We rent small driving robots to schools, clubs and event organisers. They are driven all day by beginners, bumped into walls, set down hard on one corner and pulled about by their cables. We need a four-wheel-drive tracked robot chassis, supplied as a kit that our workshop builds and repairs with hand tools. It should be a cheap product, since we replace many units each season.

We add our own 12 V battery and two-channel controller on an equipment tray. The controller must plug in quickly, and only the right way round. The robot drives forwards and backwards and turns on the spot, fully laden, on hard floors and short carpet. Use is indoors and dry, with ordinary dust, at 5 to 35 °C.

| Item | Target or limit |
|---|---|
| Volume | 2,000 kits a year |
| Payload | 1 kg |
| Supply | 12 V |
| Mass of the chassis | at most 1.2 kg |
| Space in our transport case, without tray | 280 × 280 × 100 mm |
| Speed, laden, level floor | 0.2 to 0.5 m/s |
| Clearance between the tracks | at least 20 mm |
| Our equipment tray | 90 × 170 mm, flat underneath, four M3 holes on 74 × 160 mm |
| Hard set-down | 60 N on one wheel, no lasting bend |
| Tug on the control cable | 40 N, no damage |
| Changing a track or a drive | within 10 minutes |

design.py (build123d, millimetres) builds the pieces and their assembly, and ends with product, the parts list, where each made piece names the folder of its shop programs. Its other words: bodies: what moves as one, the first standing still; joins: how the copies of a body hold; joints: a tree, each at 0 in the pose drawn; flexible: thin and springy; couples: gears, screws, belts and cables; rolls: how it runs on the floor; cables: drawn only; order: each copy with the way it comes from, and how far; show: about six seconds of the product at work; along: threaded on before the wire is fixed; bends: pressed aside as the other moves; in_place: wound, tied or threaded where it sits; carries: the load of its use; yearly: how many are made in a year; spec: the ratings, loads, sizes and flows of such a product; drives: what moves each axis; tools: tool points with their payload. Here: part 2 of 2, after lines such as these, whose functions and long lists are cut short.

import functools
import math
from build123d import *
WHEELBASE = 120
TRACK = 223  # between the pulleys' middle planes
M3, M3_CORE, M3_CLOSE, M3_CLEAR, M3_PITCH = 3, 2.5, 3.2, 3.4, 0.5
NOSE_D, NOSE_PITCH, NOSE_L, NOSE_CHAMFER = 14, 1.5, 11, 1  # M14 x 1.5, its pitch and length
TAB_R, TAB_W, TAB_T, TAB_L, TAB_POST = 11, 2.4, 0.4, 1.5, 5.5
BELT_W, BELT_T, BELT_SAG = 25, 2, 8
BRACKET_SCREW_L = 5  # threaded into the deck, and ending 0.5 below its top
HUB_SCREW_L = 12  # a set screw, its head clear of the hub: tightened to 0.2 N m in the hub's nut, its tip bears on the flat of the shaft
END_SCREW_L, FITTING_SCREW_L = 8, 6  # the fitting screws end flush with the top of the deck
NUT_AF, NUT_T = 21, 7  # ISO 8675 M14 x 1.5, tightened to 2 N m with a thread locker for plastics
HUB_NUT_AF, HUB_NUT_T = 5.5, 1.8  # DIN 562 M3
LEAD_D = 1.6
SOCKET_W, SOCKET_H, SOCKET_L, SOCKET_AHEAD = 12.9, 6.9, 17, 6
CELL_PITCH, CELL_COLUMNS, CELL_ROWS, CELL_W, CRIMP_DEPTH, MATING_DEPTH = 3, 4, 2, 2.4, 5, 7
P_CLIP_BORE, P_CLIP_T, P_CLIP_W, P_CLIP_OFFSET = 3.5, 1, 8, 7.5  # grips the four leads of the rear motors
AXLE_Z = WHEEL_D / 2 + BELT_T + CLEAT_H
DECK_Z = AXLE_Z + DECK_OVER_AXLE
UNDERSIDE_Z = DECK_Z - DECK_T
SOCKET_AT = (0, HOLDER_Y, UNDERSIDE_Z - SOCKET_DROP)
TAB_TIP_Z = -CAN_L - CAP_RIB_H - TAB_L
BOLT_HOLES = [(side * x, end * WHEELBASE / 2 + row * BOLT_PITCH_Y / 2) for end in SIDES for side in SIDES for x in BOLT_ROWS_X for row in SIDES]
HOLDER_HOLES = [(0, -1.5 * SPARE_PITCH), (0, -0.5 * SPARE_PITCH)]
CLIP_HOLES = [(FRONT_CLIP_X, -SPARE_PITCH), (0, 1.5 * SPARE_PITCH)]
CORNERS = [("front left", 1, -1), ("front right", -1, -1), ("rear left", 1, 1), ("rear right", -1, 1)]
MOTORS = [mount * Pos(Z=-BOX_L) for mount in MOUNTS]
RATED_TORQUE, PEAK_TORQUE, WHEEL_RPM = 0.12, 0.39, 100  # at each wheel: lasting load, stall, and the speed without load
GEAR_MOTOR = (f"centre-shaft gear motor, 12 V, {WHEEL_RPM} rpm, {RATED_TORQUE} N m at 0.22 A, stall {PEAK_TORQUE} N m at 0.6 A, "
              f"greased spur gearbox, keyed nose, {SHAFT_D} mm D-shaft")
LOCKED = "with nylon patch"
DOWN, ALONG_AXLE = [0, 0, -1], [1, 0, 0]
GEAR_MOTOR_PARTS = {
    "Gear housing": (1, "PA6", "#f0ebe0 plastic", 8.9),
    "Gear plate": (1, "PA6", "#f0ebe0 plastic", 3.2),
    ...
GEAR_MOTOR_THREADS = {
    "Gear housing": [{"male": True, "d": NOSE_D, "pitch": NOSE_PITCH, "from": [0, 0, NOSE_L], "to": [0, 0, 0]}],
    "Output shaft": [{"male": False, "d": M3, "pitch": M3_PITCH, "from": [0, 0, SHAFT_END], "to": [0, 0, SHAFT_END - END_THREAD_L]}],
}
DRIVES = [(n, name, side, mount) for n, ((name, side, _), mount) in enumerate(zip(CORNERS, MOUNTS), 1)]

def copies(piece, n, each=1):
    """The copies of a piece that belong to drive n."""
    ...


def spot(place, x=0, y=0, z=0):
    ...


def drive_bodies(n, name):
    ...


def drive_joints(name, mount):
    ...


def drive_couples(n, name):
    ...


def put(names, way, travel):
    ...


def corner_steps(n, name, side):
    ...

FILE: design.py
# From the rear clip to the tabs of the rear motors
TAILS = {
    (3, "red"): [(13, 58, 62), (14, 57, 52), (16, 51, 45)],
    (3, "black"): [(8, 62, 58), (13, 70, 46)],
    (4, "black"): [(3, 58, 57), (-8, 53, 46)],
    (4, "red"): [(2, 63, 62), (-10, 70, 48)],
}


def lead(n, colour, cell, *loop, clipped=None):
    """A lead from its cell (column, row) of the socket, through the points of its loop, to a tab of motor n. clipped: its place (x, z) in both clips."""
    side, column, row = CORNERS[n - 1][1], cell[0] - (CELL_COLUMNS - 1) / 2, cell[1] - (CELL_ROWS - 1) / 2
    crimp, mouth = (spot(Pos(SOCKET_AT), column * CELL_PITCH, depth - SOCKET_AHEAD, row * CELL_PITCH) for depth in (CRIMP_DEPTH, 0))
    tab = spot(MOTORS[n - 1], 0, TAB_R if colour == "black" else -TAB_R, TAB_TIP_Z)
    held = [(crimp, (0, -1, 0)), (mouth, (0, -1, 0)), *[(point, None) for point in loop]]
    if clipped:
        dx, dz = P_CLIP_OFFSET + clipped[0] * LEAD_D / 2, clipped[1] * LEAD_D / 2 - P_CLIP_BORE / 2 - P_CLIP_T
        held += [(spot(Pos(x, y, UNDERSIDE_Z), dx, end * P_CLIP_W / 2, dz), (0, 1, 0)) for x, y in CLIP_HOLES for end in (-1, 1)]
        held += [(point, None) for point in TAILS[n, colour]]
    held.append((tab, (side, 0, 0)))
    points = [Vector(*point) for point, _ in held]
    ways = [Vector(*way) if way else ((points[k] - points[k - 1]).normalized() + (points[k + 1] - points[k]).normalized()).normalized() for k, (_, way) in enumerate(held)]
    return {"d": LEAD_D, "finish": f"{colour} plastic", "through": [["chassis", list(p), [round(v, 3) for v in way]] for p, way in zip(points, ways)]}


product = {
    "name": "4WD tracked robot chassis",
    "yearly": 2000,
    "pieces": {
        "Deck": {"folder": "deck", "material": "phenolic laminate", "finish": "white plastic"},
        "Bracket": {"folder": "bracket", "material": "mild steel S235", "finish": "zinc steel"},
        "Pulley": {"folder": "pulley", "material": "ABS", "finish": "#303034 plastic"},
        "Belt": {"folder": "belt", "material": "rubber NR", "finish": "#38383c rubber"},
        "Socket holder": {"folder": "socket_holder", "material": "steel DC01", "finish": "black paint"},
        **{piece: {"bought": GEAR_MOTOR, "material": material, "finish": finish, "grams": grams, "threads": GEAR_MOTOR_THREADS.get(piece, []),
                   **({"flexible": True} if piece == "Motor brush" else {})}
           for piece, (_, material, finish, grams) in GEAR_MOTOR_PARTS.items()},
        "Bracket screw": {"bought": f"ISO7045 M3x{BRACKET_SCREW_L}"},
        "Hub screw": {"bought": f"ISO7045 M3x{HUB_SCREW_L} {LOCKED}"},
        "End screw": {"bought": f"ISO7045 M3x{END_SCREW_L} {LOCKED}"},
        "End washer": {"bought": "wide washer DIN 9021 M3", "material": "steel", "finish": "zinc steel", "grams": 0.35},
        "Fitting screw": {"bought": f"ISO7045 M3x{FITTING_SCREW_L}"},
        "Hub nut": {"bought": "square nut DIN 562 M3", "material": "steel", "finish": "zinc steel", "grams": 0.35,
                    "threads": [{"male": False, "d": M3, "pitch": M3_PITCH, "from": [0, 0, 0], "to": [0, 0, HUB_NUT_T]}]},
        "Nose nut": {"bought": f"thin nut ISO 8675 M{NOSE_D} x {NOSE_PITCH}", "material": "steel", "finish": "zinc steel", "grams": 12.3,
                     "threads": [{"male": False, "d": NOSE_D, "pitch": NOSE_PITCH, "from": [0, 0, 0], "to": [0, 0, NUT_T]}]},
        "Socket": {"bought": "keyed 8-pole crimp socket with panel ears, 3 mm pitch, 5 A", "material": "PA6", "finish": "black plastic", "grams": 2},
        "Lead clip": {"bought": f"nylon P-clip for a {P_CLIP_BORE} mm bundle, M3", "material": "PA6", "finish": "black plastic", "grams": 0.3},
    },
    "bodies": {"chassis": ["Deck-1"], **{body: names for n, name, _, _ in DRIVES for body, names in drive_bodies(n, name).items()}},
    "joins": [
        *[[f"{a}-{n}", f"{b}-{n}", "press"] for n, *_ in DRIVES for a, b in (("Output bush", "Gear housing"), ("Output gear", "Output shaft"), ("Motor pinion", "Motor rotor"))],
        *[[bush, f"{seat}-{n}", "press"] for n, *_ in DRIVES for bush, seat in zip(copies("Motor bush", n, 2), ("Motor can", "Motor cap"))],
        ["Socket-1", "Socket holder-1", "snap"],
    ],
    "joints": [joint for _, name, _, mount in DRIVES for joint in drive_joints(name, mount)],
    "couples": [
        *[couple for n, name, _, _ in DRIVES for couple in drive_couples(n, name)],
        # Each belt is carried along by friction, where the weight presses both pulleys on it. Laden, a pulley slips at 0.10 to 0.14 N m, which spares a motor its stall.
        {"follows": "rear left wheel", "drive": "front left wheel", "between": ["Pulley-3", "Pulley-1"], "belt": "Belt-1"},
        {"follows": "rear right wheel", "drive": "front right wheel", "between": ["Pulley-4", "Pulley-2"], "belt": "Belt-2"},
    ],
    "bends": [[brush, f"Motor winding-{n}"] for n, *_ in DRIVES for brush in copies("Motor brush", n, 2)],
    "drives": [{"joint": f"{name} wheel", "by": [f"Motor can-{n}", f"Motor rotor-{n}"], "rated": RATED_TORQUE, "peak": PEAK_TORQUE, "speed": WHEEL_RPM * 6, "brake": False} for n, name, _, _ in DRIVES],
    "rolls": {"along": [0, -1, 0], "wheels": [[f"{name} wheel", f"Pulley-{n}"] for n, name, _, _ in DRIVES]},
    "tools": [{"on": "Deck-1", "at": [0, 0, DECK_Z], "payload_kg": 1}],
    "carries": [{"on": ["Deck-1"], "newtons": 10}],
    # Supply: one rail of 12 V, 0.9 A at the lasting load and 2.4 A at the start, from the buyer's battery through a main switch, a 3 A fuse and a dual H-bridge.
    # Each channel of the bridge takes a resettable fuse that holds 0.5 A and trips at 1 A, so that a stalled side (1.2 A) is cut off.
    # The kit has none of these, nor a brake, encoder or sensor: its wiring ends at the socket, and that switch is the stop that cuts all four drives.
    # Left channel, 0.44 A: motors 1 (front) and 3 (rear) in parallel, each by its own red and black lead of 0.3 mm2, 0.22 A at the lasting load and 0.6 A stalled.
    # Right channel, 0.44 A: motors 2 (front) and 4 (rear) likewise, with the polarity reversed.
    # Each gear motor comes with its leads soldered on; their crimped contacts click into the socket, and can be drawn out again.
    # They are cut so short that none can hang within 23 of the floor, yet the socket can be drawn 15 forward
    "cables": [
        lead(2, "black", (0, 0), (-7, -68, 51), (-15, -71, 45)),
        lead(2, "red", (0, 1), (-7, -67, 58), (-14, -67, 57), (-17, -60, 51), (-17, -52, 45)),
        lead(1, "black", (1, 0), (-0.5, -67.5, 50), (4, -68, 44), (11, -62, 41), (17, -52, 41.5)),
        lead(1, "red", (3, 0), (7, -68, 51), (15, -71, 45)),
        lead(3, "red", (1, 1), (0.5, -70, 60.5), (9, -76, 63), (19.5, -73, 64.5), (25, -58, 65), clipped=(1, 1)),
        lead(3, "black", (2, 0), (3.5, -69, 53.5), (11, -73, 55), (18.5, -68.5, 57), (21.5, -55, 58.5), clipped=(1, -1)),
        lead(4, "black", (3, 1), (7, -68, 57.5), (12.5, -70.5, 58.5), (18, -67, 60), (19.5, -55, 61.5), clipped=(-1, -1)),
        lead(4, "red", (2, 1), (3.5, -68.5, 60), (10.5, -72.5, 62), (18, -69, 63.5), (21.5, -56, 64.5), clipped=(-1, 1)),
    ],
    "order": [
        {"put": ["Deck-1"]},
        put([f"Bracket-{n}" for n, *_ in DRIVES], DOWN, 20),
        put([f"Bracket screw-{k + 1}" for k in range(len(BOLT_HOLES))], DOWN, 60),
        *[step for n, name, side, _ in DRIVES for step in corner_steps(n, name, side)],
        {"put": ["Belt-1", "Belt-2"], "in_place": "wound"},  # each is endless, and is stretched 2 % to roll it over the rims
        put(["Socket holder-1", "Lead clip-1", "Lead clip-2"], DOWN, 50),
        put(copies("Fitting screw", 1, len(HOLDER_HOLES) + len(CLIP_HOLES)), DOWN, 50),
        put(["Socket-1"], [0, -1, 0], 30),
    ],
    "show": [
        {"move": {"roll": 330}, "seconds": 2},
        {"move": {"roll": -220}, "seconds": 2.5},
        {"move": {"roll": 0}, "seconds": 1.5},
    ],
    "spec": {
        "size": [TRACK + BELT_W, WHEELBASE + 2 * AXLE_Z, 2 * AXLE_Z],
        "grams": 900,
        "volts": 12,
        "loads": [{"joint": f"{name} wheel", "newton_metres": PEAK_TORQUE} for _, name, _, _ in DRIVES],
    },
}
